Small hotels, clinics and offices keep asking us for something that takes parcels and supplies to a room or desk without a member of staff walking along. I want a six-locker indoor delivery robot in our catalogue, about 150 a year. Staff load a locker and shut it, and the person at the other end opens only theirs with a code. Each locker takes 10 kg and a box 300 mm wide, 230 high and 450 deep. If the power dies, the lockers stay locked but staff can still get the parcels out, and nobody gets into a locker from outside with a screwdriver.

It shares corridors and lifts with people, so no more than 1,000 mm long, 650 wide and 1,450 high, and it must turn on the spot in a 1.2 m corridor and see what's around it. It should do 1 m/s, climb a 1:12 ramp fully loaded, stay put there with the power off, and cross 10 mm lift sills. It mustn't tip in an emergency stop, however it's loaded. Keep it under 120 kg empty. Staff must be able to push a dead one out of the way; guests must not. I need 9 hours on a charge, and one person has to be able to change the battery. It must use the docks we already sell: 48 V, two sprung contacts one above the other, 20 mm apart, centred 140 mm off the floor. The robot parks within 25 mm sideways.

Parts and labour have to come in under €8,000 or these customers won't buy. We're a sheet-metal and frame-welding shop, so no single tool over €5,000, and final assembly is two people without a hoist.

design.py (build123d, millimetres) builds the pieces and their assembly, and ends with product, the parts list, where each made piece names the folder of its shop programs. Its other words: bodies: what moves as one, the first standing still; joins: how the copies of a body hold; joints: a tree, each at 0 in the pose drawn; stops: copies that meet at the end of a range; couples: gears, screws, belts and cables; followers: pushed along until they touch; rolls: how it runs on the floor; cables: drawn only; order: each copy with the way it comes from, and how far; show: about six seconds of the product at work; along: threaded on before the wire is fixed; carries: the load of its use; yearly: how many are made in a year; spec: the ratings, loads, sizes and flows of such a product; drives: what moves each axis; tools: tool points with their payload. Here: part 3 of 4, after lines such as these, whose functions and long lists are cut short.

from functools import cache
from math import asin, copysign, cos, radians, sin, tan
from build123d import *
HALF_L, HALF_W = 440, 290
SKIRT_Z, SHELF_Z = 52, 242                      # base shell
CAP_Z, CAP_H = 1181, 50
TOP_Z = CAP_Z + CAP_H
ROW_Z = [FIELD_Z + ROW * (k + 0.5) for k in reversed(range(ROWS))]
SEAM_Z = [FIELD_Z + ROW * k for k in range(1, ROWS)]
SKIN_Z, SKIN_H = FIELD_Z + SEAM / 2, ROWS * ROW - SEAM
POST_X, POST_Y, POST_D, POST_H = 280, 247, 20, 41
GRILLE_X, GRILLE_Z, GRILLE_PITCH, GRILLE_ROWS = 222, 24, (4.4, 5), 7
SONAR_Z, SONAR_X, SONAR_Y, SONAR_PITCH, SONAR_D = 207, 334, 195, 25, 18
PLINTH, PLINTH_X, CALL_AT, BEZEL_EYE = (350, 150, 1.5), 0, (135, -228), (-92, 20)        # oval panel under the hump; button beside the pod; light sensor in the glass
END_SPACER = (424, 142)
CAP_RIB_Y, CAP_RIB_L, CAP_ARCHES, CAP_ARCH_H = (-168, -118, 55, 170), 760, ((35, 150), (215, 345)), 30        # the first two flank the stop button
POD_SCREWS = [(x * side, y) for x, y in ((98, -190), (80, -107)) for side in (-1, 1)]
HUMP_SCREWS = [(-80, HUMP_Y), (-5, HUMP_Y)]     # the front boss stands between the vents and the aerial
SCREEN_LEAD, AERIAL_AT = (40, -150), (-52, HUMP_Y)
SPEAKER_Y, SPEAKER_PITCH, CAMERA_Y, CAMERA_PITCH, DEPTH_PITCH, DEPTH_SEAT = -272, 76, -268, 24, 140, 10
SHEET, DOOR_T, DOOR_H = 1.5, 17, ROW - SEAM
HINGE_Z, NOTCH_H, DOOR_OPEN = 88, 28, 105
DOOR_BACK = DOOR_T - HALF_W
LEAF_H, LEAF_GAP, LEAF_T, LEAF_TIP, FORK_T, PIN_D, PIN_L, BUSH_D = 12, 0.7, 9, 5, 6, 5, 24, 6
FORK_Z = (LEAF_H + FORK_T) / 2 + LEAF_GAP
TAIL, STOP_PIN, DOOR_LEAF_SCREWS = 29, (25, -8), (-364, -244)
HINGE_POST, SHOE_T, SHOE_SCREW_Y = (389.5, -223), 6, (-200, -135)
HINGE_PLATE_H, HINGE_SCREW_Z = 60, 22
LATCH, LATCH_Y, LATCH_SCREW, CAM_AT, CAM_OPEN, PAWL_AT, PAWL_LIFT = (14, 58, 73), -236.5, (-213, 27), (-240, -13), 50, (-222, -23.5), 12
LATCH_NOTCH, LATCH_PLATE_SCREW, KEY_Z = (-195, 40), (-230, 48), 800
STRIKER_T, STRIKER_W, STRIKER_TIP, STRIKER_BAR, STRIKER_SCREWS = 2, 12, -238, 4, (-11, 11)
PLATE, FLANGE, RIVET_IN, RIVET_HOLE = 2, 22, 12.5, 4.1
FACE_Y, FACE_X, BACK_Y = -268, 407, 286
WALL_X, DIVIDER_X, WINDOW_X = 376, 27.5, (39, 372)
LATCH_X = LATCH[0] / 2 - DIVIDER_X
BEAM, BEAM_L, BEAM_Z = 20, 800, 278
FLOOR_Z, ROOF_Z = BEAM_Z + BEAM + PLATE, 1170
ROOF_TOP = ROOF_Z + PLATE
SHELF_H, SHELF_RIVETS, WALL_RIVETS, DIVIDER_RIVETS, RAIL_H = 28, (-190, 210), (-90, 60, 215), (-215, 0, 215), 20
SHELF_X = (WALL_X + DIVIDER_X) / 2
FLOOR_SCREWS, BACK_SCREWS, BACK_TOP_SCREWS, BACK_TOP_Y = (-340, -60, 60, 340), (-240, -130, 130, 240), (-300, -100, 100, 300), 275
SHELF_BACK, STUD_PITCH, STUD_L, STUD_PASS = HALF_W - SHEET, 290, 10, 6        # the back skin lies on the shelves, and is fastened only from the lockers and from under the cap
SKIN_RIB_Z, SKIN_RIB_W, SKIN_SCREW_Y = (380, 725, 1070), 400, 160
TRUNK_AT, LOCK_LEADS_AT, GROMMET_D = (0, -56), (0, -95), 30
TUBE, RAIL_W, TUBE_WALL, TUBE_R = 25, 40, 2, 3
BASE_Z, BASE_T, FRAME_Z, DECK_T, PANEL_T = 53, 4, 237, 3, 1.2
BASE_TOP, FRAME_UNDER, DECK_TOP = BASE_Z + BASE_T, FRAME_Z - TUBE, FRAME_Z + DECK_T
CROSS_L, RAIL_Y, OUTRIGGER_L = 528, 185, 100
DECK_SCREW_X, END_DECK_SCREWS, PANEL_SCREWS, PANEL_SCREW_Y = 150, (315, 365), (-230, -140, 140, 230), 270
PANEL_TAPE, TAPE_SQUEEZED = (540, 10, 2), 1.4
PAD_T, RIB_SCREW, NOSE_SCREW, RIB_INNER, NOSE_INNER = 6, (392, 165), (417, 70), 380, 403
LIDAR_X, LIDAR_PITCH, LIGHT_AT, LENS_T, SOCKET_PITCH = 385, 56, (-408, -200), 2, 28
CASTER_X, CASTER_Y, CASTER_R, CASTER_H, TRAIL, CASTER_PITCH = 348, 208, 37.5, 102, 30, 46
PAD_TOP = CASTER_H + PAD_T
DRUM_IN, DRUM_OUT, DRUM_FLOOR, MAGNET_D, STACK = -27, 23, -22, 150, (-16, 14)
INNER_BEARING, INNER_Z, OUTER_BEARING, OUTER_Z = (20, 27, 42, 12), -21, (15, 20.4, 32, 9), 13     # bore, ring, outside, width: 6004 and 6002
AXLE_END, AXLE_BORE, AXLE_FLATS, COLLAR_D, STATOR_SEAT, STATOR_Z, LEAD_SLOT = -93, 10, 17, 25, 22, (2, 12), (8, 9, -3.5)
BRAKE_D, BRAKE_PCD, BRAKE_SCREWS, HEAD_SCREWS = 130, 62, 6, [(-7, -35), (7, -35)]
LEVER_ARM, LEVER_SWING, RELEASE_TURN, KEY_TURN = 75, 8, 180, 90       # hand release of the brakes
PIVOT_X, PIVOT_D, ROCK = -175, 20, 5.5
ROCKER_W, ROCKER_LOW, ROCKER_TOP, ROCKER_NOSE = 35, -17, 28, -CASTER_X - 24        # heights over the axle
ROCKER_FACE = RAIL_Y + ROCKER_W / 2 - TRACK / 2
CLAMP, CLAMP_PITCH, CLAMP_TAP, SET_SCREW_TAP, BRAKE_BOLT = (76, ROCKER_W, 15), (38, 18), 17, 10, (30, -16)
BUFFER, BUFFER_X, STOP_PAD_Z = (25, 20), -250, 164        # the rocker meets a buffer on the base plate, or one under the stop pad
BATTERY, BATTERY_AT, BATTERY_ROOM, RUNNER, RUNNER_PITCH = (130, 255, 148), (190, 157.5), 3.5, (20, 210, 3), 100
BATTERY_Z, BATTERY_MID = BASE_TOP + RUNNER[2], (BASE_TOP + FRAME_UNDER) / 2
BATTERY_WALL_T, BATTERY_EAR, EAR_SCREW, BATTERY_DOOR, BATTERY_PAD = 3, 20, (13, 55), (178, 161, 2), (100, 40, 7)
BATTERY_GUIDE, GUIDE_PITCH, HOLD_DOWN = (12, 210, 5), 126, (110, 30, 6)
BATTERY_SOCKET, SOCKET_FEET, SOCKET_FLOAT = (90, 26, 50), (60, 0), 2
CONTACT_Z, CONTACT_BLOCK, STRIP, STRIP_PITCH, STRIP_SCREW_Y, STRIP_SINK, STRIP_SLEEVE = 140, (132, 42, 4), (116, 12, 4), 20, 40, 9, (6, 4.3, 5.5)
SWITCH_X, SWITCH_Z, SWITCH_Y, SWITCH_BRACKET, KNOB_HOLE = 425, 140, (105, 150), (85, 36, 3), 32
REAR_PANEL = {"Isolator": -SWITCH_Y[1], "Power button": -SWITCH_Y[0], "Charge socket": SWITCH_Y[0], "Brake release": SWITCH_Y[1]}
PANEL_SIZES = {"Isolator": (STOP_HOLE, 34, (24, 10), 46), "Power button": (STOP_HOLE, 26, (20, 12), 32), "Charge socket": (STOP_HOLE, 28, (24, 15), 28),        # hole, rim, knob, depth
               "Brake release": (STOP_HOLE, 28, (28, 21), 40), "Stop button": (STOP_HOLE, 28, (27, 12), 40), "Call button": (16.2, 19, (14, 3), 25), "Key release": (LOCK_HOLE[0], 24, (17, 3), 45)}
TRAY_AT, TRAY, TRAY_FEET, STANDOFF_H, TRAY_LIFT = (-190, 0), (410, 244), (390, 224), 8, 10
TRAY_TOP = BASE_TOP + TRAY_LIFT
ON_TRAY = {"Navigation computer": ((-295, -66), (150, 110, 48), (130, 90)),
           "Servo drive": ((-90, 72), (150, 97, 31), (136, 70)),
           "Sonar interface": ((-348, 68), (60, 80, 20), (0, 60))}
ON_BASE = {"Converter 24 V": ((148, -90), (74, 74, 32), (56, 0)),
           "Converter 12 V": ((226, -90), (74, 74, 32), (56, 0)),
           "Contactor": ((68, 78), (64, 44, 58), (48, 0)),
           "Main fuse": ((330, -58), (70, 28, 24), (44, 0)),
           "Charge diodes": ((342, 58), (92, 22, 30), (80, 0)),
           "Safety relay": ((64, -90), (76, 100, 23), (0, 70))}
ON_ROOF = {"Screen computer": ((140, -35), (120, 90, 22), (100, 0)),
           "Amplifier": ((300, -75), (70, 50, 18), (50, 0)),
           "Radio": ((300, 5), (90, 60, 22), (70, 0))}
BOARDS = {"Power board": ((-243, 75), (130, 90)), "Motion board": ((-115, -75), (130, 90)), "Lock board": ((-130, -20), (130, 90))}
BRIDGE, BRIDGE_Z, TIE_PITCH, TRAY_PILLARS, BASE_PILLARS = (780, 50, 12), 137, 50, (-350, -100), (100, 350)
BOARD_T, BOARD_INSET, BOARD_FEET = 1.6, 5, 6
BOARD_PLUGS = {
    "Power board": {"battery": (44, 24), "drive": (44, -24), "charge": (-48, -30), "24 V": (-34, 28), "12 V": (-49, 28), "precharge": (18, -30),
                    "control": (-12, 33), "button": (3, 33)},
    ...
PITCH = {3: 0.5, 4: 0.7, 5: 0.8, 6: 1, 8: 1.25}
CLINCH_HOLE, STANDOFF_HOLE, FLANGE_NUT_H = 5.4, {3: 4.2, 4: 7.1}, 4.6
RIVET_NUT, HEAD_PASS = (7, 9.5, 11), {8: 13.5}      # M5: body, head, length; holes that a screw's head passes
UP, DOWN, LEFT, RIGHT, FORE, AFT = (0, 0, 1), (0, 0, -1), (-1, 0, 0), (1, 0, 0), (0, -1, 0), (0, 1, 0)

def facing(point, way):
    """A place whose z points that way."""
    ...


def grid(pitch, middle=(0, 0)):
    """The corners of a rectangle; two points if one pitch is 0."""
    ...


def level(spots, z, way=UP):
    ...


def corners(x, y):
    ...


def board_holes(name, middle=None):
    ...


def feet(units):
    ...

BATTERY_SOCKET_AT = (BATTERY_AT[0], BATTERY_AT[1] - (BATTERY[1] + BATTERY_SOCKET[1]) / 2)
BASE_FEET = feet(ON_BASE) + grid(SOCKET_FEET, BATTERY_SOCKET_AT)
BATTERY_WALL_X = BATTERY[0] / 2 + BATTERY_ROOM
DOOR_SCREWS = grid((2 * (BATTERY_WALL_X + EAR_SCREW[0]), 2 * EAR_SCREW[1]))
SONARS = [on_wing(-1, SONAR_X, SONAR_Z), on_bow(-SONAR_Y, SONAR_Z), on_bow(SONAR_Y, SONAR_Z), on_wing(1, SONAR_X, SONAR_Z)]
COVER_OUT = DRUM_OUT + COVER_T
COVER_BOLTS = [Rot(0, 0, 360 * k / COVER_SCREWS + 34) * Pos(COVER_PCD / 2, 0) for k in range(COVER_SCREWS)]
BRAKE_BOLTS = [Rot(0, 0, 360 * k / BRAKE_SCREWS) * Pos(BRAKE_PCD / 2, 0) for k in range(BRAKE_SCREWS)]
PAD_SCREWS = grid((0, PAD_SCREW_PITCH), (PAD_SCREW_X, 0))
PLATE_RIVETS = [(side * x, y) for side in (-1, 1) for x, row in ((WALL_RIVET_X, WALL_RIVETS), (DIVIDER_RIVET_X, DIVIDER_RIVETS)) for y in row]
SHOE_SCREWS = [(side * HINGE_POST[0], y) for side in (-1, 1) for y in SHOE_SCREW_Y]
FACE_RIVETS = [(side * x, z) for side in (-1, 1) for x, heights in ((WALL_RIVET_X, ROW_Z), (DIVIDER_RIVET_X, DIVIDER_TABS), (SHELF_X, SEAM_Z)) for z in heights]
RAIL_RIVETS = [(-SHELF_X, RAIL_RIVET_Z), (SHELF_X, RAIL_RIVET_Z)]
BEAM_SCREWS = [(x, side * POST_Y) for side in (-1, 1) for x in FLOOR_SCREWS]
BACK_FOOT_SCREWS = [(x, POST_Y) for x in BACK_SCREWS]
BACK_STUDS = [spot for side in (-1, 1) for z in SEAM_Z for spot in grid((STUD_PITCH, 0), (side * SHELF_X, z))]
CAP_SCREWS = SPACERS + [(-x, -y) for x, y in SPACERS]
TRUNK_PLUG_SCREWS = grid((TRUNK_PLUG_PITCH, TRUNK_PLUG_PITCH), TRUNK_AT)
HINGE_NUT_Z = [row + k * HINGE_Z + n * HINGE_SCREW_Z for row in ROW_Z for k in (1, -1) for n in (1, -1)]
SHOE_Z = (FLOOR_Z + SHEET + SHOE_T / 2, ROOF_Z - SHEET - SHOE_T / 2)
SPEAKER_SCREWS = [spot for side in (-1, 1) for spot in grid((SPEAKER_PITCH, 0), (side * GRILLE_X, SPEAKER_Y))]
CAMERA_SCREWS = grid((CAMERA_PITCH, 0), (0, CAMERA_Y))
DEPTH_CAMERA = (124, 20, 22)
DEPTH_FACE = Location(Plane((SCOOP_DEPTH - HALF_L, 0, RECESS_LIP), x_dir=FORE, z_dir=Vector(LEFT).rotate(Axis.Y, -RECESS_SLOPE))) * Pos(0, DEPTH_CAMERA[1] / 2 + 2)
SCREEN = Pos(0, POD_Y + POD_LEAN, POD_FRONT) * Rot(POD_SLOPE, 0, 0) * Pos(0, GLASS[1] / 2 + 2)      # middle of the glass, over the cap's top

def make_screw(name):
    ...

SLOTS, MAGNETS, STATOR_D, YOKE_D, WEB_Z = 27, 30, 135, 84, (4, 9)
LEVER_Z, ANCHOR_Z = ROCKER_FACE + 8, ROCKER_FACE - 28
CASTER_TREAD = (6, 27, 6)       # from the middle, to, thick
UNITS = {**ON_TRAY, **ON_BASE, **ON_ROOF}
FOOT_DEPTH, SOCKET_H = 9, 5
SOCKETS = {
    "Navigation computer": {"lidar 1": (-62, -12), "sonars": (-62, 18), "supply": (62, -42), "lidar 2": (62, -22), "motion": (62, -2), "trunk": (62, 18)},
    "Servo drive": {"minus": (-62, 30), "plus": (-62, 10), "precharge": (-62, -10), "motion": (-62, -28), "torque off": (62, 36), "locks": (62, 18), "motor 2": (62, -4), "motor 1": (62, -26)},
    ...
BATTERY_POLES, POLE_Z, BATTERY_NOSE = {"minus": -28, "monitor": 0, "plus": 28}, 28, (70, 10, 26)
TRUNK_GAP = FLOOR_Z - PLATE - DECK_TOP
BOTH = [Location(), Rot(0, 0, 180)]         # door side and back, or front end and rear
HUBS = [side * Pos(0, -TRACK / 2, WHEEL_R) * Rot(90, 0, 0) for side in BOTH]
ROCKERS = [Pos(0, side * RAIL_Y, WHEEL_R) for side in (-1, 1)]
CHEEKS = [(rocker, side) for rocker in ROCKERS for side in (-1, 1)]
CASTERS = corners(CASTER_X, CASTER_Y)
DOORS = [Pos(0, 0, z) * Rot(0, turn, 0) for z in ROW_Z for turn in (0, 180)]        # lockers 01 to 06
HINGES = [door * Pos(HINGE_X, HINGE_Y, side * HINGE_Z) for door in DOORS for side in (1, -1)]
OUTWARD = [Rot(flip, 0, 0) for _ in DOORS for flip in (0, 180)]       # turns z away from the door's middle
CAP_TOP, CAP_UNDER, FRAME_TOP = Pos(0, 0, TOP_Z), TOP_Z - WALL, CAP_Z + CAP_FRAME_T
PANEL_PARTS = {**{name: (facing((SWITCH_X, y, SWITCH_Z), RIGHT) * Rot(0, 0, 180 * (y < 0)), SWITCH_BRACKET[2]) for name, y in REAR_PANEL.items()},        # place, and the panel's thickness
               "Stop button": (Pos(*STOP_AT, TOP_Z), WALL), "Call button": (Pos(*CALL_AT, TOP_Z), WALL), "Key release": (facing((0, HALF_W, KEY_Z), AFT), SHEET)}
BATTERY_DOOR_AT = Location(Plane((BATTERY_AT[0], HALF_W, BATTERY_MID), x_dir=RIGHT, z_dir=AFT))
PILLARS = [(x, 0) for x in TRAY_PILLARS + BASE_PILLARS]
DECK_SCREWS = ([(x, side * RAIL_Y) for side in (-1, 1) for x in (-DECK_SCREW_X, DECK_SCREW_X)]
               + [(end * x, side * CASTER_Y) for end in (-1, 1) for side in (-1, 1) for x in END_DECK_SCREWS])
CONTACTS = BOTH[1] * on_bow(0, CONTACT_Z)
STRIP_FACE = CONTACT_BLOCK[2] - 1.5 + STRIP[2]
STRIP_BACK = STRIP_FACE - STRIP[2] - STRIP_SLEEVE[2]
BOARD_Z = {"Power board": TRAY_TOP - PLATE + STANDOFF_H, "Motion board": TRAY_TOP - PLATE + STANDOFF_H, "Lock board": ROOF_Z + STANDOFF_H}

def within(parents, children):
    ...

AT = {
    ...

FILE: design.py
    "Stop leg": level(CASTERS[:2], (FRAME_UNDER + STOP_PAD_Z + PAD_T) / 2),
    "Caster leg": level(CASTERS[2:], (FRAME_UNDER + PAD_TOP) / 2),
    "Caster pad": [Pos(x, y, (STOP_PAD_Z if x < 0 else CASTER_H) + PAD_T / 2) * Rot(180 * (y < 0), 180 * (x < 0), 0) for x, y in CASTERS],
    "Switch bracket": [Pos(SWITCH_X, 0, SWITCH_Z) * Rot(turn, 0, 0) * Pos(0, CASTER_Y - TUBE / 2) for turn in (180, 0)],
    "Frame nut": level(DECK_SCREWS, FRAME_Z),
    # casters
    "Caster plate": level(CASTERS, 0),
    "Caster fork": level(CASTERS, 0),
    "Caster wheel": [facing((x - TRAIL, y, CASTER_R), AFT) for x, y in CASTERS],
    "Caster tread": [facing((x - TRAIL, y + side * sum(CASTER_TREAD[:2]) / 2, CASTER_R), AFT) for x, y in CASTERS for side in (-1, 1)],
    # hub motors
    **{name: HUBS for name in ("Axle", "Lead grommet", "Drum", "Hub cover", "Tyre", "Stator", "Magnet ring", "Encoder ring", "Encoder head")},
    **{name: HUBS for name in ("Brake body", "Brake lever", "Brake disc", "Brake hub")},
    **{name: within(HUBS, [Pos(0, 0, INNER_Z)]) for name in ("Main bearing inner ring", "Main bearing outer ring")},
    **{name: within(HUBS, [Pos(0, 0, OUTER_Z)]) for name in ("Cover bearing inner ring", "Cover bearing outer ring")},
    "Lip seal": within(HUBS, [Pos(0, 0, DRUM_IN)]),
    "Axle boot": within(HUBS, [Pos(0, 0, AXLE_END)]),
    # suspension
    **{name: ROCKERS for name in ("Rocker", "Clamp cap")},
    "Rocker pad": [Pos(x, y, CASTER_H) * Rot(0, 0, 180 * (y < 0)) for x, y in CASTERS[:2]],
    "Pivot bush": [rocker * facing((PIVOT_X, side * RAIL_W / 2, 0), (0, -side, 0)) for rocker, side in CHEEKS],
    "Pivot pin": [rocker * facing((PIVOT_X, 0, 0), out) for rocker, out in zip(ROCKERS, (FORE, AFT))],
    "Pivot screw": within(ROCKERS, [facing((PIVOT_X, 0, ROCKER_LOW), DOWN)]),
    "Buffer": [at for side in (-1, 1) for at in (Pos(BUFFER_X, side * RAIL_Y, BASE_TOP), facing((CASTER_PITCH / 2 - CASTER_X, side * RAIL_Y, STOP_PAD_Z), DOWN))],
    # battery and electronics
    "Battery runner": level(grid((RUNNER_PITCH, 0), BATTERY_AT), BASE_TOP),
    "Battery guide": [Pos(*BATTERY_AT, BATTERY_Z + BATTERY[2] / 2 + k * GUIDE_PITCH / 2) * Rot(0, turn, 0) * Pos(0, 0, -BATTERY_WALL_X) for turn in (90, -90) for k in (-1, 1)],
    "Battery hold-down": [Pos(BATTERY_AT[0], RAIL_Y, FRAME_UNDER) * Rot(180, 0, 0)],
    **{name: [Pos(*BATTERY_SOCKET_AT, BASE_TOP)] for name in ("Battery socket", "Socket insert")},
    "Battery": [Pos(*BATTERY_AT, BATTERY_Z)],
    "Battery door": [BATTERY_DOOR_AT],
    "Battery pad": [BATTERY_DOOR_AT * Rot(180, 0, 0)],
    "Cable bridge": [Pos(0, 0, BRIDGE_Z)],
    "Tray pillar": level(PILLARS[:2], TRAY_TOP),
    "Base pillar": level(PILLARS[2:], BASE_TOP),
    "Electronics tray": [Pos(0, 0, TRAY_TOP)],
    "Tray foot": level(grid(TRAY_FEET, TRAY_AT), TRAY_TOP, DOWN),
    **{name: [Pos(*at, z)] for units, z in ((ON_TRAY, TRAY_TOP), (ON_BASE, BASE_TOP), (ON_ROOF, ROOF_TOP)) for name, (at, _, _) in units.items()},
    **{name: [Pos(*at, BOARD_Z[name])] for name, (at, _) in BOARDS.items()},
    "Board standoff": [at for name in BOARDS for at in level(board_holes(name), BOARD_Z[name] - STANDOFF_H)],
    # base shell
    "Front cover": [Pos(0, 0, SKIRT_Z)],
    "Rear cover": [BOTH[1] * Pos(0, 0, SKIRT_Z)],
    "Fascia rib": [Pos(0, 0, STOP_PAD_Z + PAD_T)],
    "Cover rib": [BOTH[1] * Pos(0, 0, PAD_TOP)],
    "Nose rib": within(BOTH, [Pos(0, 0, BASE_TOP)]),
    "Sonar": within(BOTH, SONARS),
    "Sonar ring": within(within(BOTH, SONARS), [Pos(0, side * SONAR_PITCH / 2, 1.5) for side in (-1, 1)]),
    "Contact block": [CONTACTS],
    "Charging strip": [CONTACTS * Pos(0, side * STRIP_PITCH / 2, STRIP_FACE - STRIP[2]) for side in (-1, 1)],
    "Strip sleeve": [CONTACTS * Pos(y, z, STRIP_BACK) for y, z in grid((2 * STRIP_SCREW_Y, STRIP_PITCH))],
    **{name: [CONTACTS * Pos(y, z, STRIP_BACK - under) * Rot(180, 0, 0) for y, z in grid((2 * STRIP_SCREW_Y, STRIP_PITCH))]
       for name, under in (("Strip washer", 0), ("Strip nut", 0.8), ("Terminal nut", 4))},
    **{name: [at] for name, (at, _) in PANEL_PARTS.items()},
    **{f"{name} nut": [at * Pos(0, 0, -thick - 0.04) * Rot(180, 0, 0)] for name, (at, thick) in PANEL_PARTS.items()},
    **{name: [PANEL_PARTS["Brake release"][0]] for name in ("Release knob", "Release cylinder")},
    "Centre deck": [Pos(0, 0, FRAME_Z)],
    "End deck": within(BOTH, [Pos(0, 0, FRAME_Z)]),
    "Side panel": [Pos(0, -HALF_W)],
    "Back panel": [BOTH[1] * Pos(0, -HALF_W)],
    "Panel tape": within(BOTH, [Pos(0, 15 - HALF_W, DECK_TOP + TAPE_SQUEEZED) * Rot(180, 0, 0)]),
    "Lidar": within(BOTH, [Pos(-LIDAR_X, 0, FRAME_Z)]),
    "Corner light": within(BOTH, [Pos(LIGHT_AT[0], side * LIGHT_AT[1], FRAME_Z) for side in (1, -1)]),
    "Light lens": within(BOTH, [Pos(0, 0, DECK_TOP + LENS_T / 2) * Rot(flip, 0, 0) for flip in (0, 180)]),
    **{name: [Pos(*TRUNK_AT, DECK_TOP)] for name in ("Deck socket", "Trunk plug")},
    # carcass
    "Post": level(corners(POST_X, POST_Y), FRAME_Z),
    "Floor beam": level([(0, -POST_Y), (0, POST_Y)], BEAM_Z + BEAM / 2),
    "Beam nut": level(BEAM_SCREWS, BEAM_Z + BEAM),
    "Back skin nut": level(BACK_FOOT_SCREWS, SKIN_Z, DOWN),

    **{name: [facing((x, y, z), FORE) for x, z in BACK_STUDS] for name, y in (("Back stud", HALF_W), ("Shelf nut", SHELF_BACK - SHEET))},
    "Cabinet floor": [Pos(0, 0, FLOOR_Z)],
    "Roof": [Pos(0, 0, ROOF_TOP)],
    "Left end wall": [Pos(-WALL_X, 0)],
    "Right end wall": [Pos(WALL_X, 0)],
    "Left divider": [Pos(-DIVIDER_X, 0)],
    "Right divider": [Pos(DIVIDER_X, 0)],
    "Shelf": [Pos(side * SHELF_X, 0, z) for side in (-1, 1) for z in SEAM_Z],
    "Face frame": [Pos(0, FACE_Y)],
    "Back skin": [BOTH[1] * Pos(0, 0, SKIN_Z)],
    "End skin": within(BOTH, [Pos(0, 0, SKIN_Z)]),
    "Skin rib": within(BOTH, [Pos(0, 0, z) for z in SKIN_RIB_Z]),
    "Grommet": level([TRUNK_AT, LOCK_LEADS_AT], ROOF_TOP),
    "Trunk nut": level(TRUNK_PLUG_SCREWS, FLOOR_Z),
    "Shelf rivet": [facing((side * x, y, z), (side * way, 0, 0)) for side in (-1, 1) for x, way in ((WALL_X + SHEET, 1), (DIVIDER_X - SHEET, -1)) for y in SHELF_RIVETS for z in SEAM_Z],
    "Floor rivet": level(PLATE_RIVETS, FLOOR_Z - PLATE, DOWN),
    "Roof rivet": level(PLATE_RIVETS, ROOF_TOP),
    "Face rivet": [facing((x, FACE_Y, z), FORE) for x, z in FACE_RIVETS],
    "Rail rivet": [facing((x, FACE_Y, z), FORE) for x, z in RAIL_RIVETS],
    "Roof nut": level([(x, BACK_TOP_Y) for x in BACK_TOP_SCREWS], ROOF_Z, DOWN),
    # doors
    "Door": DOORS,
    "Door panel": DOORS,
    "Door seal": within(DOORS, [Pos(0, DOOR_BACK)]),
    **{name: within(DOORS, [Pos(LATCH_X, DOOR_BACK)]) for name in ("Striker", "Striker plate")},
    "Striker nut": within(DOORS, [facing((LATCH_X, DOOR_BACK - SHEET, z), FORE) for z in STRIKER_SCREWS]),
    "Door leaf": HINGES,
    "Fixed leaf": within(HINGES, [Pos(0, 0, side * FORK_Z) for side in (-1, 1)]),
    "Hinge bush": [at * out * Pos(0, 0, LEAF_H / 2) * Rot(180, 0, 0) for at, out in zip(HINGES, OUTWARD)],
    "Hinge pin": [at * out * Pos(0, 0, -PIN_L / 2) for at, out in zip(HINGES, OUTWARD)],
    "Stop pin": [at * Pos(*STOP_PIN) * out * Pos(0, 0, -PIN_L / 2) for at, out in zip(HINGES, OUTWARD)],
    "Hinge plate": within(DOORS, [Location(Plane((-HINGE_POST[0] - BEAM / 2, HINGE_POST[1], side * HINGE_Z), x_dir=UP, z_dir=LEFT)) for side in (1, -1)]),
    "Hinge post": [Pos(side * HINGE_POST[0], HINGE_POST[1], sum(SHOE_Z) / 2) * Rot(0, 0, 90 + 90 * side) for side in (-1, 1)],
    "Hinge nut": [facing((side * (HINGE_POST[0] + BEAM / 2), HINGE_POST[1], z), (side, 0, 0)) for side in (-1, 1) for z in HINGE_NUT_Z],
    "Hinge shoe": [Pos(side * HINGE_POST[0], HINGE_POST[1], z) for side in (-1, 1) for z in SHOE_Z],
    "Shear screw": level(SHOE_SCREWS, FLOOR_Z - PLATE, DOWN),       # these can be reached through the slot
    "Latch plate": within(DOORS, [Pos(-DIVIDER_X, 0)]),
    "Latch nut": within(DOORS, [facing((SHEET - DIVIDER_X, LATCH_PLATE_SCREW[0], side * LATCH_PLATE_SCREW[1]), RIGHT) for side in (-1, 1)]),
    "Latch case": within(DOORS, [Pos(LATCH_X, 0)]),
    "Latch cam": within(DOORS, [Pos(LATCH_X, *CAM_AT)]),
    "Latch pawl": within(DOORS, [Pos(LATCH_X, *PAWL_AT)]),
    # cap
    "Cap": [Pos(0, 0, CAP_Z)],
    "Cap frame": within(BOTH, [Pos(0, 0, CAP_Z)]),
    "Cap spacer": level(CAP_SCREWS + corners(*END_SPACER), ROOF_TOP),
    "Cap rib": [Pos(0, y, ROOF_TOP) * Rot(90, 0, 0) for y in CAP_RIB_Y],
    "Camera hood": within(BOTH, [Pos(0, 0, CAP_Z)]),
    "Depth camera": within(BOTH, [Pos(0, 0, CAP_Z) * DEPTH_FACE]),
    "Speaker": level([(-GRILLE_X, SPEAKER_Y), (GRILLE_X, SPEAKER_Y)], FRAME_TOP),
    "Door camera": [Pos(0, CAMERA_Y, FRAME_TOP)],
    **{name: [CAP_TOP] for name in ("Screen pod", "Plinth")},
    "Hump": [CAP_TOP * Pos(0, 0, PLINTH[2])],
    **{name: [CAP_TOP * SCREEN] for name in ("Touch glass", "Display")},
    "Aerial": [Pos(*AERIAL_AT, TOP_Z + PLINTH[2])],
}

# name: (standard, places)
SCREWS = {
    "Caster screw": ("ISO4762 M6x12", level([spot for at in CASTERS for spot in grid((CASTER_PITCH, CASTER_PITCH), at)], CASTER_H - 6, DOWN)),
    "Hub screw": ("ISO7380 M4x12", within(HUBS, [at * Pos(0, 0, COVER_OUT) for at in COVER_BOLTS])),
    "Brake hub screw": ("ISO7380 M4x12", within(HUBS, [at * Pos(0, 0, DRUM_FLOOR) for at in BRAKE_BOLTS])),
    "Encoder screw": ("ISO4762 M3x12", within(HUBS, [Pos(x, y, WEB_Z[1]) for x, y in HEAD_SCREWS])),
    "Clamp screw": ("ISO4762 M6x30", within(ROCKERS, level(grid(CLAMP_PITCH), -AXLE_FLATS / 2 - CLAMP[2], DOWN))),
    "Brake screw": ("ISO4762 M6x45", within(HUBS, level([(side * BRAKE_BOLT[0], BRAKE_BOLT[1]) for side in (-1, 1)], ROCKER_FACE - ROCKER_W, DOWN))),
    "Pad screw": ("ISO4762 M6x25", within(ROCKERS, level(PAD_SCREWS, ROCKER_TOP))),
    "Battery door screw": ("ISO7380 M4x8", within([BATTERY_DOOR_AT], level(DOOR_SCREWS, BATTERY_DOOR[2]))),
    "Pillar screw": ("ISO7380 M4x10", level(PILLARS[:2], TRAY_TOP - PLATE, DOWN) + level(PILLARS[2:], BASE_Z, DOWN) + level(PILLARS, BRIDGE_Z + SHEET)),
    "Tray foot screw": ("ISO7380 M4x12", level(grid(TRAY_FEET, TRAY_AT), BASE_Z, DOWN)),
    "Tray unit screw": ("ISO7380 M4x8", level(feet(ON_TRAY), TRAY_TOP - PLATE, DOWN)),
    "Base unit screw": ("ISO7380 M4x10", level(BASE_FEET, BASE_Z, DOWN)),
    "Roof unit screw": ("ISO7380 M4x8", level(feet(ON_ROOF), ROOF_Z, DOWN)),
    "Board screw": ("ISO7380 M3x6", [at for name in BOARDS for at in level(board_holes(name), BOARD_Z[name] + BOARD_T)]),
    "Rib screw": ("TAPPING 4.2x16", level(corners(*RIB_SCREW)[:2], STOP_PAD_Z, DOWN) + level(corners(*RIB_SCREW)[2:], CASTER_H, DOWN)),
    "Nose screw": ("TAPPING 4.2x16", level(corners(*NOSE_SCREW), BASE_Z, DOWN)),
    "Strip screw": ("ISO10642 M4x20", [CONTACTS * Pos(y, z, STRIP_FACE) for y, z in grid((2 * STRIP_SCREW_Y, STRIP_PITCH))]),
    "Deck screw": ("ISO7380 M5x14", level(DECK_SCREWS, DECK_TOP)),
    "Lidar screw": ("ISO7380 M3x10", within(BOTH, level(grid((LIDAR_PITCH, LIDAR_PITCH), (-LIDAR_X, 0)), DECK_TOP))),
    "Socket screw": ("ISO7380 M3x6", level(grid((SOCKET_PITCH, SOCKET_PITCH), TRUNK_AT), DECK_TOP + 3)),
    "Trunk screw": ("ISO7380 M4x8", level(TRUNK_PLUG_SCREWS, FLOOR_Z - PLATE - 3, DOWN)),
    "Panel screw": ("ISO7380 M4x6", within(BOTH, level([(x, -PANEL_SCREW_Y) for x in PANEL_SCREWS], BASE_Z - PANEL_T, DOWN))),
    "Post head screw": ("ISO4762 M8x16", level(corners(POST_X, POST_Y), BEAM_Z + TUBE_WALL)),
    "Post foot screw": ("ISO4762 M8x16", level(corners(POST_X, POST_Y), FRAME_Z - TUBE_WALL, DOWN)),
    "Floor screw": ("ISO7380 M5x14", level(BEAM_SCREWS, FLOOR_Z)),
    "Back foot screw": ("ISO7380 M4x25", level(BACK_FOOT_SCREWS, FLOOR_Z)),
    "Back head screw": ("ISO7380 M4x6", level([(x, BACK_TOP_Y) for x in BACK_TOP_SCREWS], SKIN_Z + SKIN_H)),
    "Skin screw": ("TAPPING 4.2x16", within(BOTH, [facing((-WALL_X, side * SKIN_SCREW_Y, z), RIGHT) for z in SKIN_RIB_Z for side in (-1, 1)])),
    "Latch screw": ("ISO7380 M4x8", within(AT["Latch plate"], [facing((-SHEET, LATCH_SCREW[0], side * LATCH_SCREW[1]), LEFT) for side in (-1, 1)])),
    "Latch plate screw": ("ISO7380 M4x6", within(AT["Latch plate"], [facing((-SHEET, LATCH_PLATE_SCREW[0], side * LATCH_PLATE_SCREW[1]), LEFT) for side in (-1, 1)])),
    "Shoe screw": ("ISO7380 M5x10", level(SHOE_SCREWS, ROOF_TOP)),
    "Hinge screw": ("ISO7380 M5x16", within(AT["Hinge plate"], level(grid((2 * HINGE_SCREW_Z, 0)), FORK_T))),
    "Door leaf screw": ("ISO7380 M4x6", within(DOORS, [facing((x, DOOR_BACK, side * HINGE_Z), AFT) for side in (1, -1) for x in DOOR_LEAF_SCREWS])),
    "Striker screw": ("ISO7380 M4x6", within(DOORS, [facing((LATCH_X, DOOR_BACK + STRIKER_T, z), AFT) for z in STRIKER_SCREWS])),
    "Cap screw": ("TAPPING 3.5x19", level(CAP_SCREWS, ROOF_Z, DOWN)),
    "Speaker screw": ("ISO7380 M3x14", level(SPEAKER_SCREWS + CAMERA_SCREWS, CAP_Z, DOWN)),
    "Depth camera screw": ("TAPPING 2.9x9.5", within(AT["Depth camera"], level(grid((DEPTH_PITCH, 0)), -DEPTH_SEAT - 2.5, DOWN))),
    "Pod screw": ("TAPPING 2.9x9.5", level(POD_SCREWS + HUMP_SCREWS, CAP_UNDER, DOWN)),
}
AT |= {name: places for name, (_, places) in SCREWS.items()}


def copies(name, piece):
    return [at * piece for at in AT[name]]


def screws(name):
    return copies(name, make_screw(SCREWS[name][0]))


# ---------------------------------------------------------------- wiring
# In the base the looms run along the cable bridge as one bundle, tied through its slots every 50 mm; the ties are not drawn

SIDES = ("near", "far")
RED, BLACK, GREY_LEAD, BLUE = "red rubber", "black rubber", "grey rubber", "blue rubber"
BEND, SHEATH_BEND = 3.5, 10          # diameters: leads, and Bowden cables


def route(d, corners, body="chassis", bend=BEND):
    """Points and directions along straight runs that are rounded at their corners."""
    runs = [(b - a).normalized() for a, b in zip(corners, corners[1:])]
    stations = [(corners[0], runs[0])]
    for corner, before, after in zip(corners[1:], runs, runs[1:]):
        reach = bend * d * tan(radians(before.get_angle(after)) / 2)
        if reach > 0.1:
            stations += [(corner - before * reach, before), (corner + after * reach, after)]
    return [[body, [round(v, 1) for v in point], [round(v, 3) + 0 for v in way]] for point, way in stations + [(corners[-1], runs[-1])]]


def loom_corners(d, start, end, z, x=None, y=None):
    """Both ends climb or drop to the height z, and the run between them follows the lane x or y. An end lists its corners from the terminal on."""
    ends = [tail + [Vector(tail[-1].X, tail[-1].Y, z)] * (abs(tail[-1].Z - z) > d) for tail in (start, end)]
    turns = [(tail[-1], Vector(tail[-1].X if x is None else x, tail[-1].Y if y is None else y, z)) for tail in ends]
    return ends[0] + [turn for last, turn in turns if (turn - last).length > 2 * BEND * d] + ends[1][::-1]


def loom(d, finish, start, end, z, x=None, y=None, loop=()):
    return {"d": d, "finish": finish, "through": route(d, loom_corners(d, start, end, z, x, y)) + list(loop)}


def plug(name, socket, aside=0):
    """A plug that stands upright on a unit or a board."""
    (x, y), z = (BOARD_PLUGS[name][socket], BOARD_T) if name in BOARDS else (SOCKETS[name][socket], UNITS[name][1][2] + SOCKET_H)
    return [AT[name][0].position + (x + aside, y, z)]


def tail(name, copy, *corners):
    """An end that is given in a piece's own coordinates."""
    return [(AT[name][copy] * Pos(corner)).position for corner in corners]


def behind(name, copy, x, y, depth, stub):
    return tail(name, copy, (x, y, -depth), (x, y, -depth - stub))


def battery_pole(name):
    face = -BATTERY_SOCKET[1] / 2
    return tail("Socket insert", 0, *[(BATTERY_POLES[name], y, POLE_Z) for y in (face, face - 42)])


def slack(end, aside):
    """A hairpin: an end cover is drawn clear of the robot before its leads are undone."""
    x, y, z = end[-1]
    return end + [Vector(copysign(reach, x), y + across, z) for reach, across in ((POST_X, 0), (POST_X, aside), (BRIDGE[0] / 2 - 10, aside))]


def sonar_link(k):
    """The sonars of a cover are chained along its inside, from this one to the next."""
    ends = [tail("Sonar", n, *[(side * reach, -SONAR_PITCH / 2, -10) for reach in (SONAR_D / 2, 55)]) for n, side in ((k, -1), (k + 1, 1))]
    return {"d": 3, "finish": GREY_LEAD, "through": route(3, ends[0] + ends[1][::-1])}


def sonar_lead(k):
    """The one lead from a cover's chain."""
    end = behind("Sonar", k, 0, -SONAR_PITCH / 2, 16, 18)
    x, y, z = end[-1]
    return slack(end + [Vector(x, copysign(130, y), z)], copysign(25, y))


def panel_back(name, aside=0, stub=25):
    return behind(name, 0, aside, 0, PANEL_SIZES[name][3], stub)


TRUNK_CORES = {"supply": (-3, -2), "network": (3, -2), "stop": (0, 3.5), "locks": (6.5, 4.5)}
LOCK_CORES = [(4.5 * side, 5 * row) for row in (-1, 0, 1) for side in (-1, 1)]
LOOP_X, LOOP_Y, LOOP_Z, BRAKE_LEAD_Y = 12, 30, BRIDGE_Z - 10, 40
HAIRPIN_X, HAIRPIN_PITCH, HAIRPIN_Z, DROP_Y, DOOR_BAY_Y, DEPTH_LEAD_X = -150, 4.5, ROOF_TOP + 2.5, 32, -195, 365


def under_deck(core):
    return tail("Deck socket", 0, (*TRUNK_CORES[core], -18))


def over_deck(core):
    return tail("Trunk plug", 0, (*TRUNK_CORES[core], TRUNK_GAP + 10))


def latch_lead(k):
    """From a latch's back to the middle of the centre post, where it rises to the grommet."""
    back, (x, y) = LATCH_Y + LATCH[1] / 2, LOCK_CORES[k]
    return tail("Latch case", k, (0, back, 0), (0, back + 25, 0)) + [Vector(LOCK_LEADS_AT[0] + x, LOCK_LEADS_AT[1] + y, ROW_Z[k // 2])]


def cap_lead(k, d, finish, start, z, end):
    """It lies in the k-th of nine nested hairpins on the roof, behind the third rib, so that the cap lifts by 500 and stands on its edge with every lead plugged in."""
    aside = HAIRPIN_PITCH * k
    back, out = CAP_ARCHES[0][0] + 5 + aside, CAP_ARCHES[0][1] - 5 - aside
    near, far, turn = CAP_RIB_Y[2] + 9 + aside, CAP_RIB_Y[3] - 9 - aside, HAIRPIN_X + aside
    drop, *hairpin = [Vector(x, y, HAIRPIN_Z) for x, y in ((out, DROP_Y), (out, far), (turn, far), (turn, near), (back, near), (back, end[-1].Y))]
    return {"d": d, "finish": finish, "through": route(d, loom_corners(d, start, [drop], z) + hairpin + end[::-1])}


def on_roof(*spots):
    return [Vector(x, y, HAIRPIN_Z) for x, y in spots]


def depth_lead(k, y):
    """From a depth camera's back down to the roof, and across it to y."""
    back = behind("Depth camera", k, 0, 0, DEPTH_CAMERA[2], 12)
    x = copysign(DEPTH_LEAD_X, back[-1].X)
    return back + [Vector(x, 0, back[-1].Z)] + on_roof((x, 0), (x, y))


def release_cable(k):
    """A Bowden cable from a latch's hand release, inside the centre post, to the key in the back skin."""
    side, row = (-1, 1)[k % 2], k // 2
    eye = AT["Latch case"][k].position + (-4 * side, LATCH_Y + LATCH[1] / 2, -18)
    end = Vector(2.5 * side, HALF_W - PANEL_SIZES["Key release"][3], KEY_Z + 4 * (1 - row))
    return {"d": 2.5, "finish": BLACK, "through": route(2.5, [eye, Vector(eye.X, 0, eye.Z), end - (0, 50, 0), end], bend=SHEATH_BEND)}


def brake_cable(k, z, y):
    """A Bowden cable from the release knob, along the bridge, and in a free bow to a brake's lever."""
    out = (-1, 1)[k]
    start, turn = AT["Release knob"][0].position + (-PANEL_SIZES["Brake release"][3], 2.2 * out, 0), CASTER_X - 10 - 3 * out
    fixed = [start, Vector(turn, start.Y, start.Z), Vector(turn, y, z), Vector(BASE_PILLARS[0], y, z)]
    sheath, eye = tail("Brake body", k, (0, LEVER_ARM, ANCHOR_Z), (0, LEVER_ARM, LEVER_Z - 2))
    moving = [[f"{SIDES[k]} {body}", list(at), [0, out, 0]] for body, at in (("rocker", sheath), ("brake lever", eye))]
    first, *rest = route(4, fixed, bend=SHEATH_BEND)
    return {"d": 4, "finish": BLACK, "through": [["release knob", *first[1:]], *rest, *moving]}


def brake_lead(k, z, y):
    """It hangs free from the bridge's edge to the brake, which rides on the rocker."""
    out = (-1, 1)[k]
    at, = tail("Brake body", k, (0, BRAKE_LEAD_Y, ROCKER_FACE))
    return loom(3.5, BLACK, plug("Motion board", f"brake {k + 1}"), [Vector(-LOOP_X, out * LOOP_Y, LOOP_Z)], z, y=y, loop=[[f"{SIDES[k]} rocker", list(at), [0, out, 0]]])


def motor_wire(k, n, z, y):
    """Three phases and the sensor lead: a free loop from the bridge's edge, then through the axle's bore and out of its slot."""
    d, out, pitch = 2.8, (-1, 1)[k], 3.2 * (n - 1.5)
    fixed = loom_corners(d, plug("Servo drive", f"motor {k + 1}", pitch), [Vector(LOOP_X - out * pitch, out * LOOP_Y, LOOP_Z)], z, y=y + pitch)
    x, y, z = (-1.5, 1.5)[n // 2], (-2.8, 0.1)[n % 2], LEAD_SLOT[2] + (2, -0.9)[n % 2]
    to_head = [(x, 24, z), (27, 24, z), (27, -33, z), (12, -33, z)]
    rocking = tail("Axle", k, (x, y, AXLE_END), (x, y, z), *(to_head if n == 2 else [(x, YOKE_D / 2, z)]))
    return {"d": d, "finish": ("yellow rubber", "green rubber", BLACK, BLUE)[n], "through": route(d, fixed) + route(d, rocking, f"{SIDES[k]} rocker")}


# ---------------------------------------------------------------- parts list

SILVER, GREY, GLOSS = "#bcbdb5 paint", "#585955 paint", "#1c1e22 paint"
STEEL, STRONG, SHEET_STEEL, ALLOY, BAR = "mild steel S235", "structural steel S355", "steel DC01", "aluminium 5052-H32", "aluminium 6061-T6"
MADE = [
    (STEEL, "black paint", "Base plate", "Cheek", "Battery wall", "Caster pad", "Switch bracket", "Fixed leaf", "Hinge plate", "Hinge shoe"),
    (STRONG, "black paint", "Frame leg", "Rail", "Cross tube", "Outrigger", "Stop leg", "Caster leg", "Floor beam", "Hinge post"),
    (STRONG, "blackened steel", "Door leaf"),
    (STEEL, "zinc steel", "Clamp cap", "Rocker pad"),
    ("free-cutting steel 11SMnPb30", "zinc steel", "Post"),
    ("steel C45", "blackened steel", "Axle", "Pivot pin"),
    ("stainless steel 304", "stainless steel", "Striker", "Striker plate"),
    (SHEET_STEEL, "zinc steel", "Latch plate"),
    (SHEET_STEEL, GREY, "Side panel", "Back panel", "Battery door"),
    (BAR, "aluminium", "Drum", "Hub cover", "Rocker", "Cap spacer"),
    (ALLOY, "aluminium", "Electronics tray", "Cable bridge", "Cabinet floor", "Left end wall", "Right end wall", "Left divider", "Right divider", "Shelf", "Door panel"),
    (ALLOY, GLOSS, "Centre deck", "End deck", "Roof", "Face frame"),
    (ALLOY, SILVER, "Door", "Back skin"),
    ("brass C260", "nickel", "Charging strip"),
    ("ABS", GREY, "Front cover", "Rear cover"),
    ("ABS", SILVER, "End skin", "Cap", "Plinth"),
    ("ABS", "black plastic", "Fascia rib", "Cover rib", "Nose rib", "Skin rib", "Cap frame", "Cap rib"),
    ("acrylic", "#c9c2ff plastic", "Light lens"),
    ("foam", "black rubber", "Door seal"),
    ("PA12", SILVER, "Screen pod", "Camera hood"),
    ("PA12", "#6c7372 paint", "Hump"),
    ("PA12", "black plastic", "Contact block"),
    ("FR4", "green plastic", "Power board", "Motion board", "Lock board"),
]
STANDARD = {
    "Main bearing inner ring": "BEARING 6004", "Main bearing outer ring": "BEARING 6004", "Cover bearing inner ring": "BEARING 6002", "Cover bearing outer ring": "BEARING 6002",
    "Pivot screw": "ISO4026 M6x8", "Strip washer": "ISO7089 M4", "Strip nut": "ISO4032 M4", "Terminal nut": "ISO4032 M4",
    "Hinge pin": "ISO2338 5x24", "Stop pin": "ISO2338 5x24",
    "Tray foot": "STANDOFF M4x10", "Board standoff": "STANDOFF M3x8", "Roof nut": "CLINCH M4", "Striker nut": "CLINCH M4", "Latch nut": "CLINCH M4", "Trunk nut": "CLINCH M4",
    "Back skin nut": "CLINCH M4", "Back stud": "STUD M4x10",
    "Shelf rivet": "RIVET 4x3", "Floor rivet": "RIVET 4x3.5", "Roof rivet": "RIVET 4x3.5", "Face rivet": "RIVET 4x3.5", "Rail rivet": "RIVET 4x4",
    **{name: standard for name, (standard, _) in SCREWS.items()},
}


def bought(what, material, finish, grams, threads=()):
    return {"bought": what, "material": material, "finish": finish, "grams": grams, "threads": list(threads)}


def tapped(d, places, depth):
    """A unit's tapped holes, down from their places."""
    return [{"male": False, "d": d, "pitch": PITCH[d], "from": list(at.position), "to": list((at * Pos(0, 0, -depth)).position)} for at in places]


def cased(name, what, finish, grams):
    return {name: bought(what, "PC" if finish.endswith("plastic") else BAR, finish, grams, tapped(4, level(grid(UNITS[name][2]), 0, DOWN), FOOT_DEPTH))}


def panel_part(name, what, finish, grams):
    """Plastic parts come with a plastic nut, metal ones with one of brass."""
    thread, plastic = {"d": int(PANEL_SIZES[name][0]), "pitch": 1, "from": [0, 0, 0]}, finish.endswith("plastic")
    nut = ("PA6", "black plastic", 3) if plastic else ("brass C360", "nickel", 8)
    return {name: bought(what, "PA6" if plastic else "stainless steel 304", finish, grams, [{**thread, "male": True, "to": [0, 0, -12]}]),
            f"{name} nut": bought(f"panel nut M{thread['d']} x 1", *nut, [{**thread, "male": False, "to": [0, 0, 4]}])}


CASTER = "twin-wheel swivel castor 75 mm, 80 kg"
MOTOR = "frameless outer-rotor motor 150 x 30, 48 V 250 W, 20 N m rated, 40 N m at 25 A, Hall sensors"
BRAKE = "spring-applied brake 130 x 23, 16 N m, 24 V 22 W to lift and 5.5 W held at half voltage, with floating disc and hand release"
RELEASE = "key-locking half-turn Bowden cable control with detent, two NC safety contacts and a signal contact"
ENCODER = "magnetic ring encoder, 1024 lines, 5 V"
LATCH_UNIT = "rotary locker latch, solenoid 12 V 2 A, with ejector, status switch and hand release"
TOUCH = "touch screen 8 inch, 12 V 4 W"
SONAR = "ultrasonic sensor pair 40 kHz, 5 V"
TRUNK = "keyed blind-mate connector, 19 poles, 5 A, floating 2 mm"
PACK_SOCKET = "blind-mate battery connector 48 V 75 A, with data pins, floating 2 mm"
BOUGHT = {
    "Caster plate": bought(CASTER, STEEL, "zinc steel", 280),
    "Caster fork": bought(CASTER, STEEL, "zinc steel", 260),
    "Caster wheel": bought(CASTER, BAR, "aluminium", 150),
    "Caster tread": bought(CASTER, "TPU", "black rubber", 30),
    "Tyre": bought("solid rubber tyre 200 x 50, bore 166", "rubber", "black rubber", 540),
    "Stator": bought(MOTOR, STEEL, "copper", 2100),
    "Magnet ring": bought(MOTOR, STEEL, "steel", 640),
    "Encoder ring": bought(ENCODER, STEEL, "black plastic", 20),
    "Encoder head": bought(ENCODER, "PA6-GF30", "green plastic", 8, tapped(3, level(HEAD_SCREWS, WEB_Z[0]), 8)),
    "Brake body": bought(BRAKE, STEEL, "blackened steel", 1500, tapped(6, level([(side * BRAKE_BOLT[0], BRAKE_BOLT[1]) for side in (-1, 1)], ROCKER_FACE, DOWN), 11)),
    "Brake lever": bought(BRAKE, STEEL, "zinc steel", 70),
    "Brake disc": bought(BRAKE, STEEL, "steel", 160),
    "Brake hub": bought("splined flange hub for the brake's disc", STEEL, "steel", 250, tapped(4, [at * Pos(0, 0, DRUM_IN) for at in BRAKE_BOLTS], 9)),
    **dict.fromkeys(("Frame nut", "Beam nut", "Hinge nut"), bought("countersunk rivet nut M5", STEEL, "zinc steel", 1.5, tapped(5, [Pos(0, 0, -3)], RIVET_NUT[2] - 3))),
    "Shelf nut": bought("serrated flange nut M4, DIN 6923", STEEL, "zinc steel", 1.2, tapped(4, [Pos(0, 0, FLANGE_NUT_H)], FLANGE_NUT_H)),
    "Lip seal": bought("shaft lip seal 20 x 35 x 5", "rubber NBR", "black rubber", 5),
    "Pivot bush": bought("flanged sintered bronze bush 20 x 24 x 8", "sintered bronze", "bronze", 10),
    "Buffer": bought("polyurethane buffer 25 x 20, 90 Shore A, with M6 stud", "TPU", "black rubber", 20, [{"male": True, "d": 6, "pitch": PITCH[6], "from": [0, 0, 0], "to": [0, 0, -6]}]),
    **{name: bought(f"hexagon spacer M4 x {BRIDGE_Z - foot}", BAR, "aluminium", 10, tapped(4, [facing((0, 0, 0), DOWN), Pos(0, 0, BRIDGE_Z - foot)], FOOT_DEPTH))
       for name, foot in (("Tray pillar", TRAY_TOP), ("Base pillar", BASE_TOP))},
    "Strip sleeve": bought("brass spacer 6 x 4.3 x 5.5", "brass C360", "nickel", 0.6),
    "Hinge bush": bought("flanged polymer bush 5 x 6 x 10", "acetal (POM)", "black plastic", 0.2),
    "Shear screw": bought("shear-off security screw M5 x 10", STEEL, "zinc steel", 2.5, [{"male": True, "d": 5, "pitch": PITCH[5], "from": [0, 0, 0], "to": [0, 0, -10]}]),
    "Lead grommet": bought("oval grommet 8 x 9", "silicone", "white plastic", 0.1),
    "Axle boot": bought("rubber end grommet for 20 mm tube", "rubber", "black rubber", 2),
    "Battery pad": bought("self-adhesive foam pad 100 x 40 x 7", "foam", "black rubber", 4),
    "Battery guide": bought("self-adhesive PTFE-faced sponge strip 12 x 210 x 5", "foam", "black rubber", 3),
    "Battery hold-down": bought("self-adhesive PTFE-faced sponge pad 110 x 30 x 6", "foam", "black rubber", 4),
    "Battery runner": bought("self-adhesive nylon slide strip 20 x 210 x 3", "PA6", "white plastic", 12),
    "Panel tape": bought("self-adhesive foam tape 10 x 2", "foam", "black rubber", 1),
    "Grommet": bought("rubber grommet for a 30 mm hole", "rubber", "black rubber", 3),
    "Battery": bought("lithium battery pack 48 V 30 Ah, 13S6P of 21700 cells, 50 A, with BMS protection and thermistor", "ABS", "#2466b8 plastic", 9000),
    "Battery socket": bought(PACK_SOCKET, "PBT-GF30", "black plastic", 60, tapped(4, level(grid(SOCKET_FEET), 0, DOWN), FOOT_DEPTH)),
    "Socket insert": bought(PACK_SOCKET, "PBT-GF30", "black plastic", 80),
    **cased("Navigation computer", "fanless navigation computer 24 V 25 W", "black paint", 900),
    **cased("Servo drive", "dual servo drive 48 V, 15 A rated and 30 A peak an axis, CAN, safe torque off", "black paint", 450),
    **cased("Sonar interface", "ultrasonic bus interface for two chains, USB 5 V 2 W", "black plastic", 80),
    **cased("Converter 24 V", "DC converter 48 V to 24 V 120 W", "aluminium", 280),
    **cased("Converter 12 V", "DC converter 48 V to 12 V 120 W", "aluminium", 280),
    **cased("Contactor", "DC contactor 48 V 50 A with mirror contact, coil 24 V 3 W", "black plastic", 200),
    **cased("Main fuse", "MIDI fuse 40 A 58 V in its holder", "black plastic", 50),
    **cased("Charge diodes", "dual Schottky diode module 100 V 2 x 40 A, insulated base", "black plastic", 80),
    **cased("Safety relay", "two-channel safety relay with feedback loop, 24 V 2 W", "#e0c020 plastic", 180),
    **cased("Screen computer", "screen computer 12 V 8 W", "black paint", 260),
    **cased("Amplifier", "audio amplifier 12 V 2 x 3 W", "black plastic", 50),
    **cased("Radio", "Wi-Fi, 4G and lift-call radio 12 V 4 W", "aluminium", 150),
    **panel_part("Isolator", "battery isolator switch with removable key, 48 V 50 A", "#c0281e plastic", 70),
    **panel_part("Power button", "push button 22 mm, two contacts 60 V", "stainless steel", 20),
    **panel_part("Charge socket", "capped charge socket 54.6 V 8 A", "black plastic", 25),
    **panel_part("Brake release", RELEASE, "stainless steel", 80),
    "Release knob": bought(RELEASE, "zinc", "#e0c020 paint", 45),
    "Release cylinder": bought(RELEASE, "brass C360", "nickel", 18),
    **panel_part("Call button", "flush push button 16 mm 12 V", "stainless steel", 12),
    **panel_part("Key release", "cylinder lock 19 mm, double-D barrel, with a drum for six Bowden cables", "stainless steel", 90),
    **panel_part("Stop button", "emergency stop button 22 mm, twist release, two NC contacts 24 V", "#c8202c plastic", 40),
    "Lidar": bought("2D lidar, USB 5 V 2 W", "PC", "black plastic", 190, tapped(3, level(grid((LIDAR_PITCH, LIDAR_PITCH)), 0), 8)),
    "Sonar": bought(SONAR, "ABS", "#10161c plastic", 18),
    "Sonar ring": bought(SONAR, "silicone", "#6f7f88 plastic", 0.2),
    "Corner light": bought("self-adhesive LED module 24 V 0.7 W", "ABS", "white plastic", 12),
    "Deck socket": bought(TRUNK + ", flange socket", BAR, "black paint", 35),
    "Trunk plug": bought(TRUNK + ", plug", BAR, "black paint", 35),
    "Latch case": bought(LATCH_UNIT, STEEL, "blackened steel", 140, tapped(4, [facing((-LATCH[0] / 2, LATCH_SCREW[0], side * LATCH_SCREW[1]), LEFT) for side in (-1, 1)], 11)),
    "Latch cam": bought(LATCH_UNIT, "steel C45", "zinc steel", 12),
    "Latch pawl": bought(LATCH_UNIT, "steel C45", "zinc steel", 4),
    "Speaker": bought("boxed loudspeaker 4 ohm 3 W", "ABS", "black plastic", 55, tapped(3, level(grid((SPEAKER_PITCH, 0)), 0, DOWN), 8)),
    "Door camera": bought("USB camera module 5 V 1 W", "ABS", "black plastic", 25, tapped(3, level(grid((CAMERA_PITCH, 0)), 0, DOWN), 8)),
    "Depth camera": bought("USB stereo depth camera 5 V 3 W", BAR, "#2a2e34 plastic", 95),
    "Touch glass": bought(TOUCH, "glass", "black plastic", 30),
    "Display": bought(TOUCH, "PC", "#6f6c8c plastic", 230),
    "Aerial": bought("self-adhesive puck antenna", "ABS", "black plastic", 25),
}

ROCKING = ("Rocker", "Rocker pad", "Pad screw", "Pivot pin", "Pivot screw", "Clamp cap", "Clamp screw", "Axle", "Lead grommet", "Axle boot", "Stator", "Encoder head", "Encoder screw",
           "Brake body", "Brake screw", "Main bearing inner ring", "Cover bearing inner ring")
TURNING = ("Drum", "Hub cover", "Hub screw", "Tyre", "Magnet ring", "Encoder ring", "Brake disc", "Brake hub", "Brake hub screw", "Lip seal", "Main bearing outer ring", "Cover bearing outer ring")
SWINGING = ("Door", "Door panel", "Door seal", "Door leaf", "Door leaf screw", "Hinge bush", "Striker", "Striker plate", "Striker nut", "Striker screw")


def each(*names):
    """All copies of those pieces."""
    return [f"{name}-{k + 1}" for name in names for k in range(len(AT[name]))]


def share(k, parts, *names):
    """The copies that belong to the k-th of so many like assemblies."""
    return [copy for name in names for count in [len(AT[name]) // parts] for copy in each(name)[k * count:(k + 1) * count]]

def join(many, few, how):
    """Joins each copy of one piece to the copy of the other that it belongs to."""
    return [[copy, f"{few}-{k * len(AT[few]) // len(AT[many]) + 1}", how] for k, copy in enumerate(each(many))]


def put(names, way=None, travel=40):
    """Steps that bring copies in along way, or along their own z."""
    if way:
        return [{"put": list(names), "from": list(way), "travel": travel}]
    ways = {}
    for copy in names:
        name, _, number = copy.rpartition("-")
        ways.setdefault(tuple(round(v, 4) + 0 for v in AT[name][int(number) - 1].z_axis.direction), []).append(copy)
    return [step for way, some in ways.items() for step in put(some, way, travel)]


def first(*names):
    return [{"put": list(names)}]


def group(name, steps, way, travel):
    return [{"group": name, "steps": steps}, *put(["@" + name], way, travel)]


def scaled(way, k):
    return [k * v for v in way]


# ---------------------------------------------------------------- order of assembly

def frame_steps():
    steps = (first("Base plate-1") + put(each("Frame leg", "Cheek", "Battery wall"), UP) + put(each("Rail"), UP) + put(each("Cross tube"), UP) + put(each("Outrigger"), UP)
             + put(each("Stop leg", "Caster leg"), DOWN, 180) + put(each("Caster pad"), DOWN, 140) + put(each("Switch bracket"), RIGHT, 100) + put(each("Frame nut")))
    steps += [{"put": [bush], "path": [scaled(at.z_axis.direction, 10), scaled(LEFT, 350)]} for bush, at in zip(each("Pivot bush"), AT["Pivot bush"])]
    return steps + [{"put": each("Buffer")[::2], "path": [scaled(UP, 10), scaled(LEFT, 250)]}] + put(each("Buffer")[1::2], DOWN, 140)


def rocker_steps(k):
    own = lambda *names: share(k, 2, *names)
    rocker = first(*own("Rocker")) + put(own("Rocker pad"), DOWN) + put(own("Pad screw"))
    return group(f"rocker {k + 1}", rocker, LEFT, 480) + put(own("Pivot pin"), travel=140) + put(own("Pivot screw"), travel=60)


def drive_steps(k):
    """Hub motor and brake of one side, built on the bench. The axle is pressed in while the main bearing's inner ring can still be propped."""
    own = lambda *names: share(k, 2, *names)
    out, inward = (FORE, AFT)[k], (AFT, FORE)[k]
    stator = first(*own("Axle")) + put(own("Lead grommet"), UP, 20) + put(own("Stator"), out) + put(own("Encoder head"), inward, 100) + put(own("Encoder screw"))
    cover = first(*own("Hub cover")) + put(own("Cover bearing inner ring", "Cover bearing outer ring"), inward)
    steps = (first(*own("Drum")) + put(own("Tyre"), out, 60) + put(own("Main bearing inner ring", "Main bearing outer ring"), out, 60)
             + put(own("Brake hub"), inward) + put(own("Brake hub screw"), out, 70) + put(own("Encoder ring"), out, 60) + put(own("Magnet ring"), out, 60)
             + group(f"stator {k + 1}", stator, out, 130) + group(f"hub cover {k + 1}", cover, out, 30) + put(own("Hub screw"))
             + put(own("Lip seal"), inward, 80) + put(own("Brake body", "Brake lever", "Brake disc"), inward, 80)
             + put(own("Clamp cap"), DOWN, 100) + put(own("Brake screw"), inward, 60) + put(own("Axle boot"), inward, 20))
    return [{"group": f"drive {k + 1}", "steps": steps}, {"put": [f"@drive {k + 1}"], "path": [scaled(DOWN, 22), scaled(out, 160)]}] + put(own("Clamp screw"), DOWN, 80)


def electronics_steps():
    feet_screws, base_screws, top_screws = each("Pillar screw")[:2], each("Pillar screw")[2:4], each("Pillar screw")[4:]
    tray = (first("Electronics tray-1") + put(each("Tray foot"), UP) + put(each("Board standoff")[:2 * BOARD_FEET], DOWN) + put(each(*ON_TRAY), UP) + put(each("Tray unit screw"))
            + put(each("Power board", "Motion board"), UP) + put(each("Board screw")[:2 * BOARD_FEET], UP, 70) + put(each("Tray pillar"), UP, 70) + put(feet_screws))
    return (group("electronics", tray, LEFT, 480) + put(each("Tray foot screw")) + put(each(*ON_BASE, "Battery socket", "Socket insert", "Base pillar"), UP, 200) + put(each("Base unit screw") + base_screws)
            + put(each("Battery runner", "Battery guide", "Battery hold-down"), AFT, 260) + put(each("Cable bridge"), LEFT, 850) + put(top_screws, UP, 120)
            + put(each(*list(REAR_PANEL)[:3]), travel=60) + put(each("Brake release", "Release knob", "Release cylinder"), travel=60)
            + [{"put": [nut], "path": [scaled(LEFT, 55), scaled(UP, 120)]} for nut in each(*[f"{name} nut" for name in REAR_PANEL])])


def caster_steps():
    steps = [step for k in range(4) for step in put(share(k, 4, "Caster plate", "Caster fork", "Caster wheel", "Caster tread"), DOWN, 110)]
    for k, (x, y) in enumerate(CASTERS):
        steps += [{"put": [screw], "path": [scaled(DOWN, 13), [0, spot[1] - y, 0], scaled(DOWN, 100)]} for screw, spot in zip(share(k, 4, "Caster screw"), grid((CASTER_PITCH, CASTER_PITCH), (x, y)))]
    return steps


def deck_steps():
    steps = []
    for k in range(2):
        own = lambda *names: share(k, 2, *names)
        deck = first(*own("End deck")) + put(own("Lidar", "Corner light"), DOWN) + put(own("Lidar screw")) + put(own("Light lens"), UP)
        steps += group(f"end deck {k + 1}", deck, UP, 60)
    return steps + put(each("Centre deck"), UP) + put(each("Deck screw")) + put(each("Deck socket"), UP) + put(each("Socket screw"))


def battery_steps():
    """Through the back panel: four screws free it, and it has no lead to unplug."""
    door = first("Battery door-1") + put(each("Battery pad"), FORE)
    return put(each("Battery"), AFT, 300) + group("battery door", door, AFT, 40) + put(each("Battery door screw"))


def shell_steps():
    steps = []
    for k, (cover, rib, out) in enumerate((("Front cover", "Fascia rib", LEFT), ("Rear cover", "Cover rib", RIGHT))):
        own = lambda *names: share(k, 2, *names)
        parts = first(cover + "-1") + put(each(rib) + own("Nose rib"), scaled(out, -1), 180)
        for n in range(4 * k, 4 * k + 4):
            parts += put(share(n, 8, "Sonar", "Sonar ring"))
        if cover == "Rear cover":
            parts += put(each("Contact block")) + put(each("Strip sleeve")) + put(each("Charging strip")) + put(each("Strip screw"))
            parts += [step for name in ("Strip washer", "Strip nut", "Terminal nut") for step in put(each(name), LEFT, 180)]
        steps += group(cover.lower(), parts, out, 180)
    steps += put(each("Rib screw"), DOWN, 190) + put(each("Nose screw"))
    for k, (panel, out) in enumerate((("Side panel", FORE), ("Back panel", AFT))):
        steps += group(panel.lower(), first(panel + "-1") + put([f"Panel tape-{k + 1}"], scaled(out, -1)), out, 40)
    return steps + put(each("Panel screw"))


def cap_steps():
    screen = first("Screen pod-1") + put(each("Touch glass", "Display"))
    return (first("Cap-1") + put(each("Stop button", "Call button"), UP, 60) + put(each("Stop button nut", "Call button nut"), DOWN, 60) + group("screen", screen, UP, 20)
            + put(each("Plinth"), UP) + put(each("Aerial"), UP) + put(each("Hump"), UP) + put(each("Pod screw"), DOWN, 70)
            + [step for k, inward in enumerate((RIGHT, LEFT)) for step in [
                {"group": f"depth camera {k + 1}", "steps": first(f"Camera hood-{k + 1}") + put([f"Depth camera-{k + 1}"], AT["Depth camera screw"][2 * k].z_axis.direction) + put(share(k, 2, "Depth camera screw"))},
                {"put": [f"@depth camera {k + 1}"], "path": [scaled(inward, 10), scaled(DOWN, 60)]}]]
            + put(each("Cap frame"), DOWN) + [{"put": each("Speaker", "Door camera"), "path": [scaled(AFT, 60), scaled(DOWN, 60)]}] + put(each("Speaker screw"))
            + put(each("Cap rib"), DOWN, 70))


def hinge_steps(n):
    """Welded, reamed and pinned on the bench."""
    own = lambda *names: share(n, len(HINGES), *names)
    out = (LEFT, RIGHT)[n // 2 % 2]
    leaf = first(*own("Door leaf")) + put(own("Hinge bush"), scaled(AT["Hinge bush"][n].z_axis.direction, -1), 12)
    return first(*own("Hinge plate")) + put(own("Fixed leaf"), out) + group(f"leaf {n + 1}", leaf, out, 220) + put(own("Stop pin", "Hinge pin"), travel=50)


def door_steps(k):
    own = lambda *names: share(k, len(DOORS), *names)
    striker = first(*own("Striker plate")) + put(own("Striker"), AFT)
    panel = (first(*own("Door panel")) + put(own("Striker nut")) + group(f"striker {k + 1}", striker, AFT, 40) + put(own("Striker screw"))
             + [step for n in (2 * k, 2 * k + 1) for step in group(f"hinge {n + 1}", hinge_steps(n), FORE, 80)] + put(own("Door leaf screw")) + put(own("Door seal"), AFT))
    door = first(*own("Door")) + group(f"door panel {k + 1}", panel, AFT, 60)
    return ([{"group": f"door {k + 1}", "steps": door}, {"put": [f"@door {k + 1}"], "from": FORE, "travel": 100, "aside": {own("Latch cam")[0]: scaled((DOWN, UP)[k % 2], 4)}}]
            + put(own("Hinge screw"), travel=60))


def column_of(k, name):
    """The copies that belong to the left or the right column of lockers."""
    return [copy for n in range(k, len(DOORS), 2) for copy in share(n, len(DOORS), name)]


def hinge_post_steps(k):
    lower, upper = share(k, 2, "Hinge shoe")
    return group(f"hinge post {k + 1}", first(f"Hinge post-{k + 1}") + put([lower], DOWN) + put([upper], UP) + put(share(k, 2, "Hinge nut")), (LEFT, RIGHT)[k], 60)


def latch_steps(k):
    """Through the open locker."""
    own = lambda *names: share(k, len(DOORS), *names)
    path = [scaled((LEFT, RIGHT)[k % 2], 30), scaled(FORE, 100)]
    latch = first(*own("Latch plate")) + put(own("Latch case", "Latch cam", "Latch pawl"), (RIGHT, LEFT)[k % 2]) + put(own("Latch screw"))
    return [{"group": f"latch {k + 1}", "steps": latch}, {"put": [f"@latch {k + 1}"], "path": path}, {"put": own("Latch plate screw"), "path": path}]
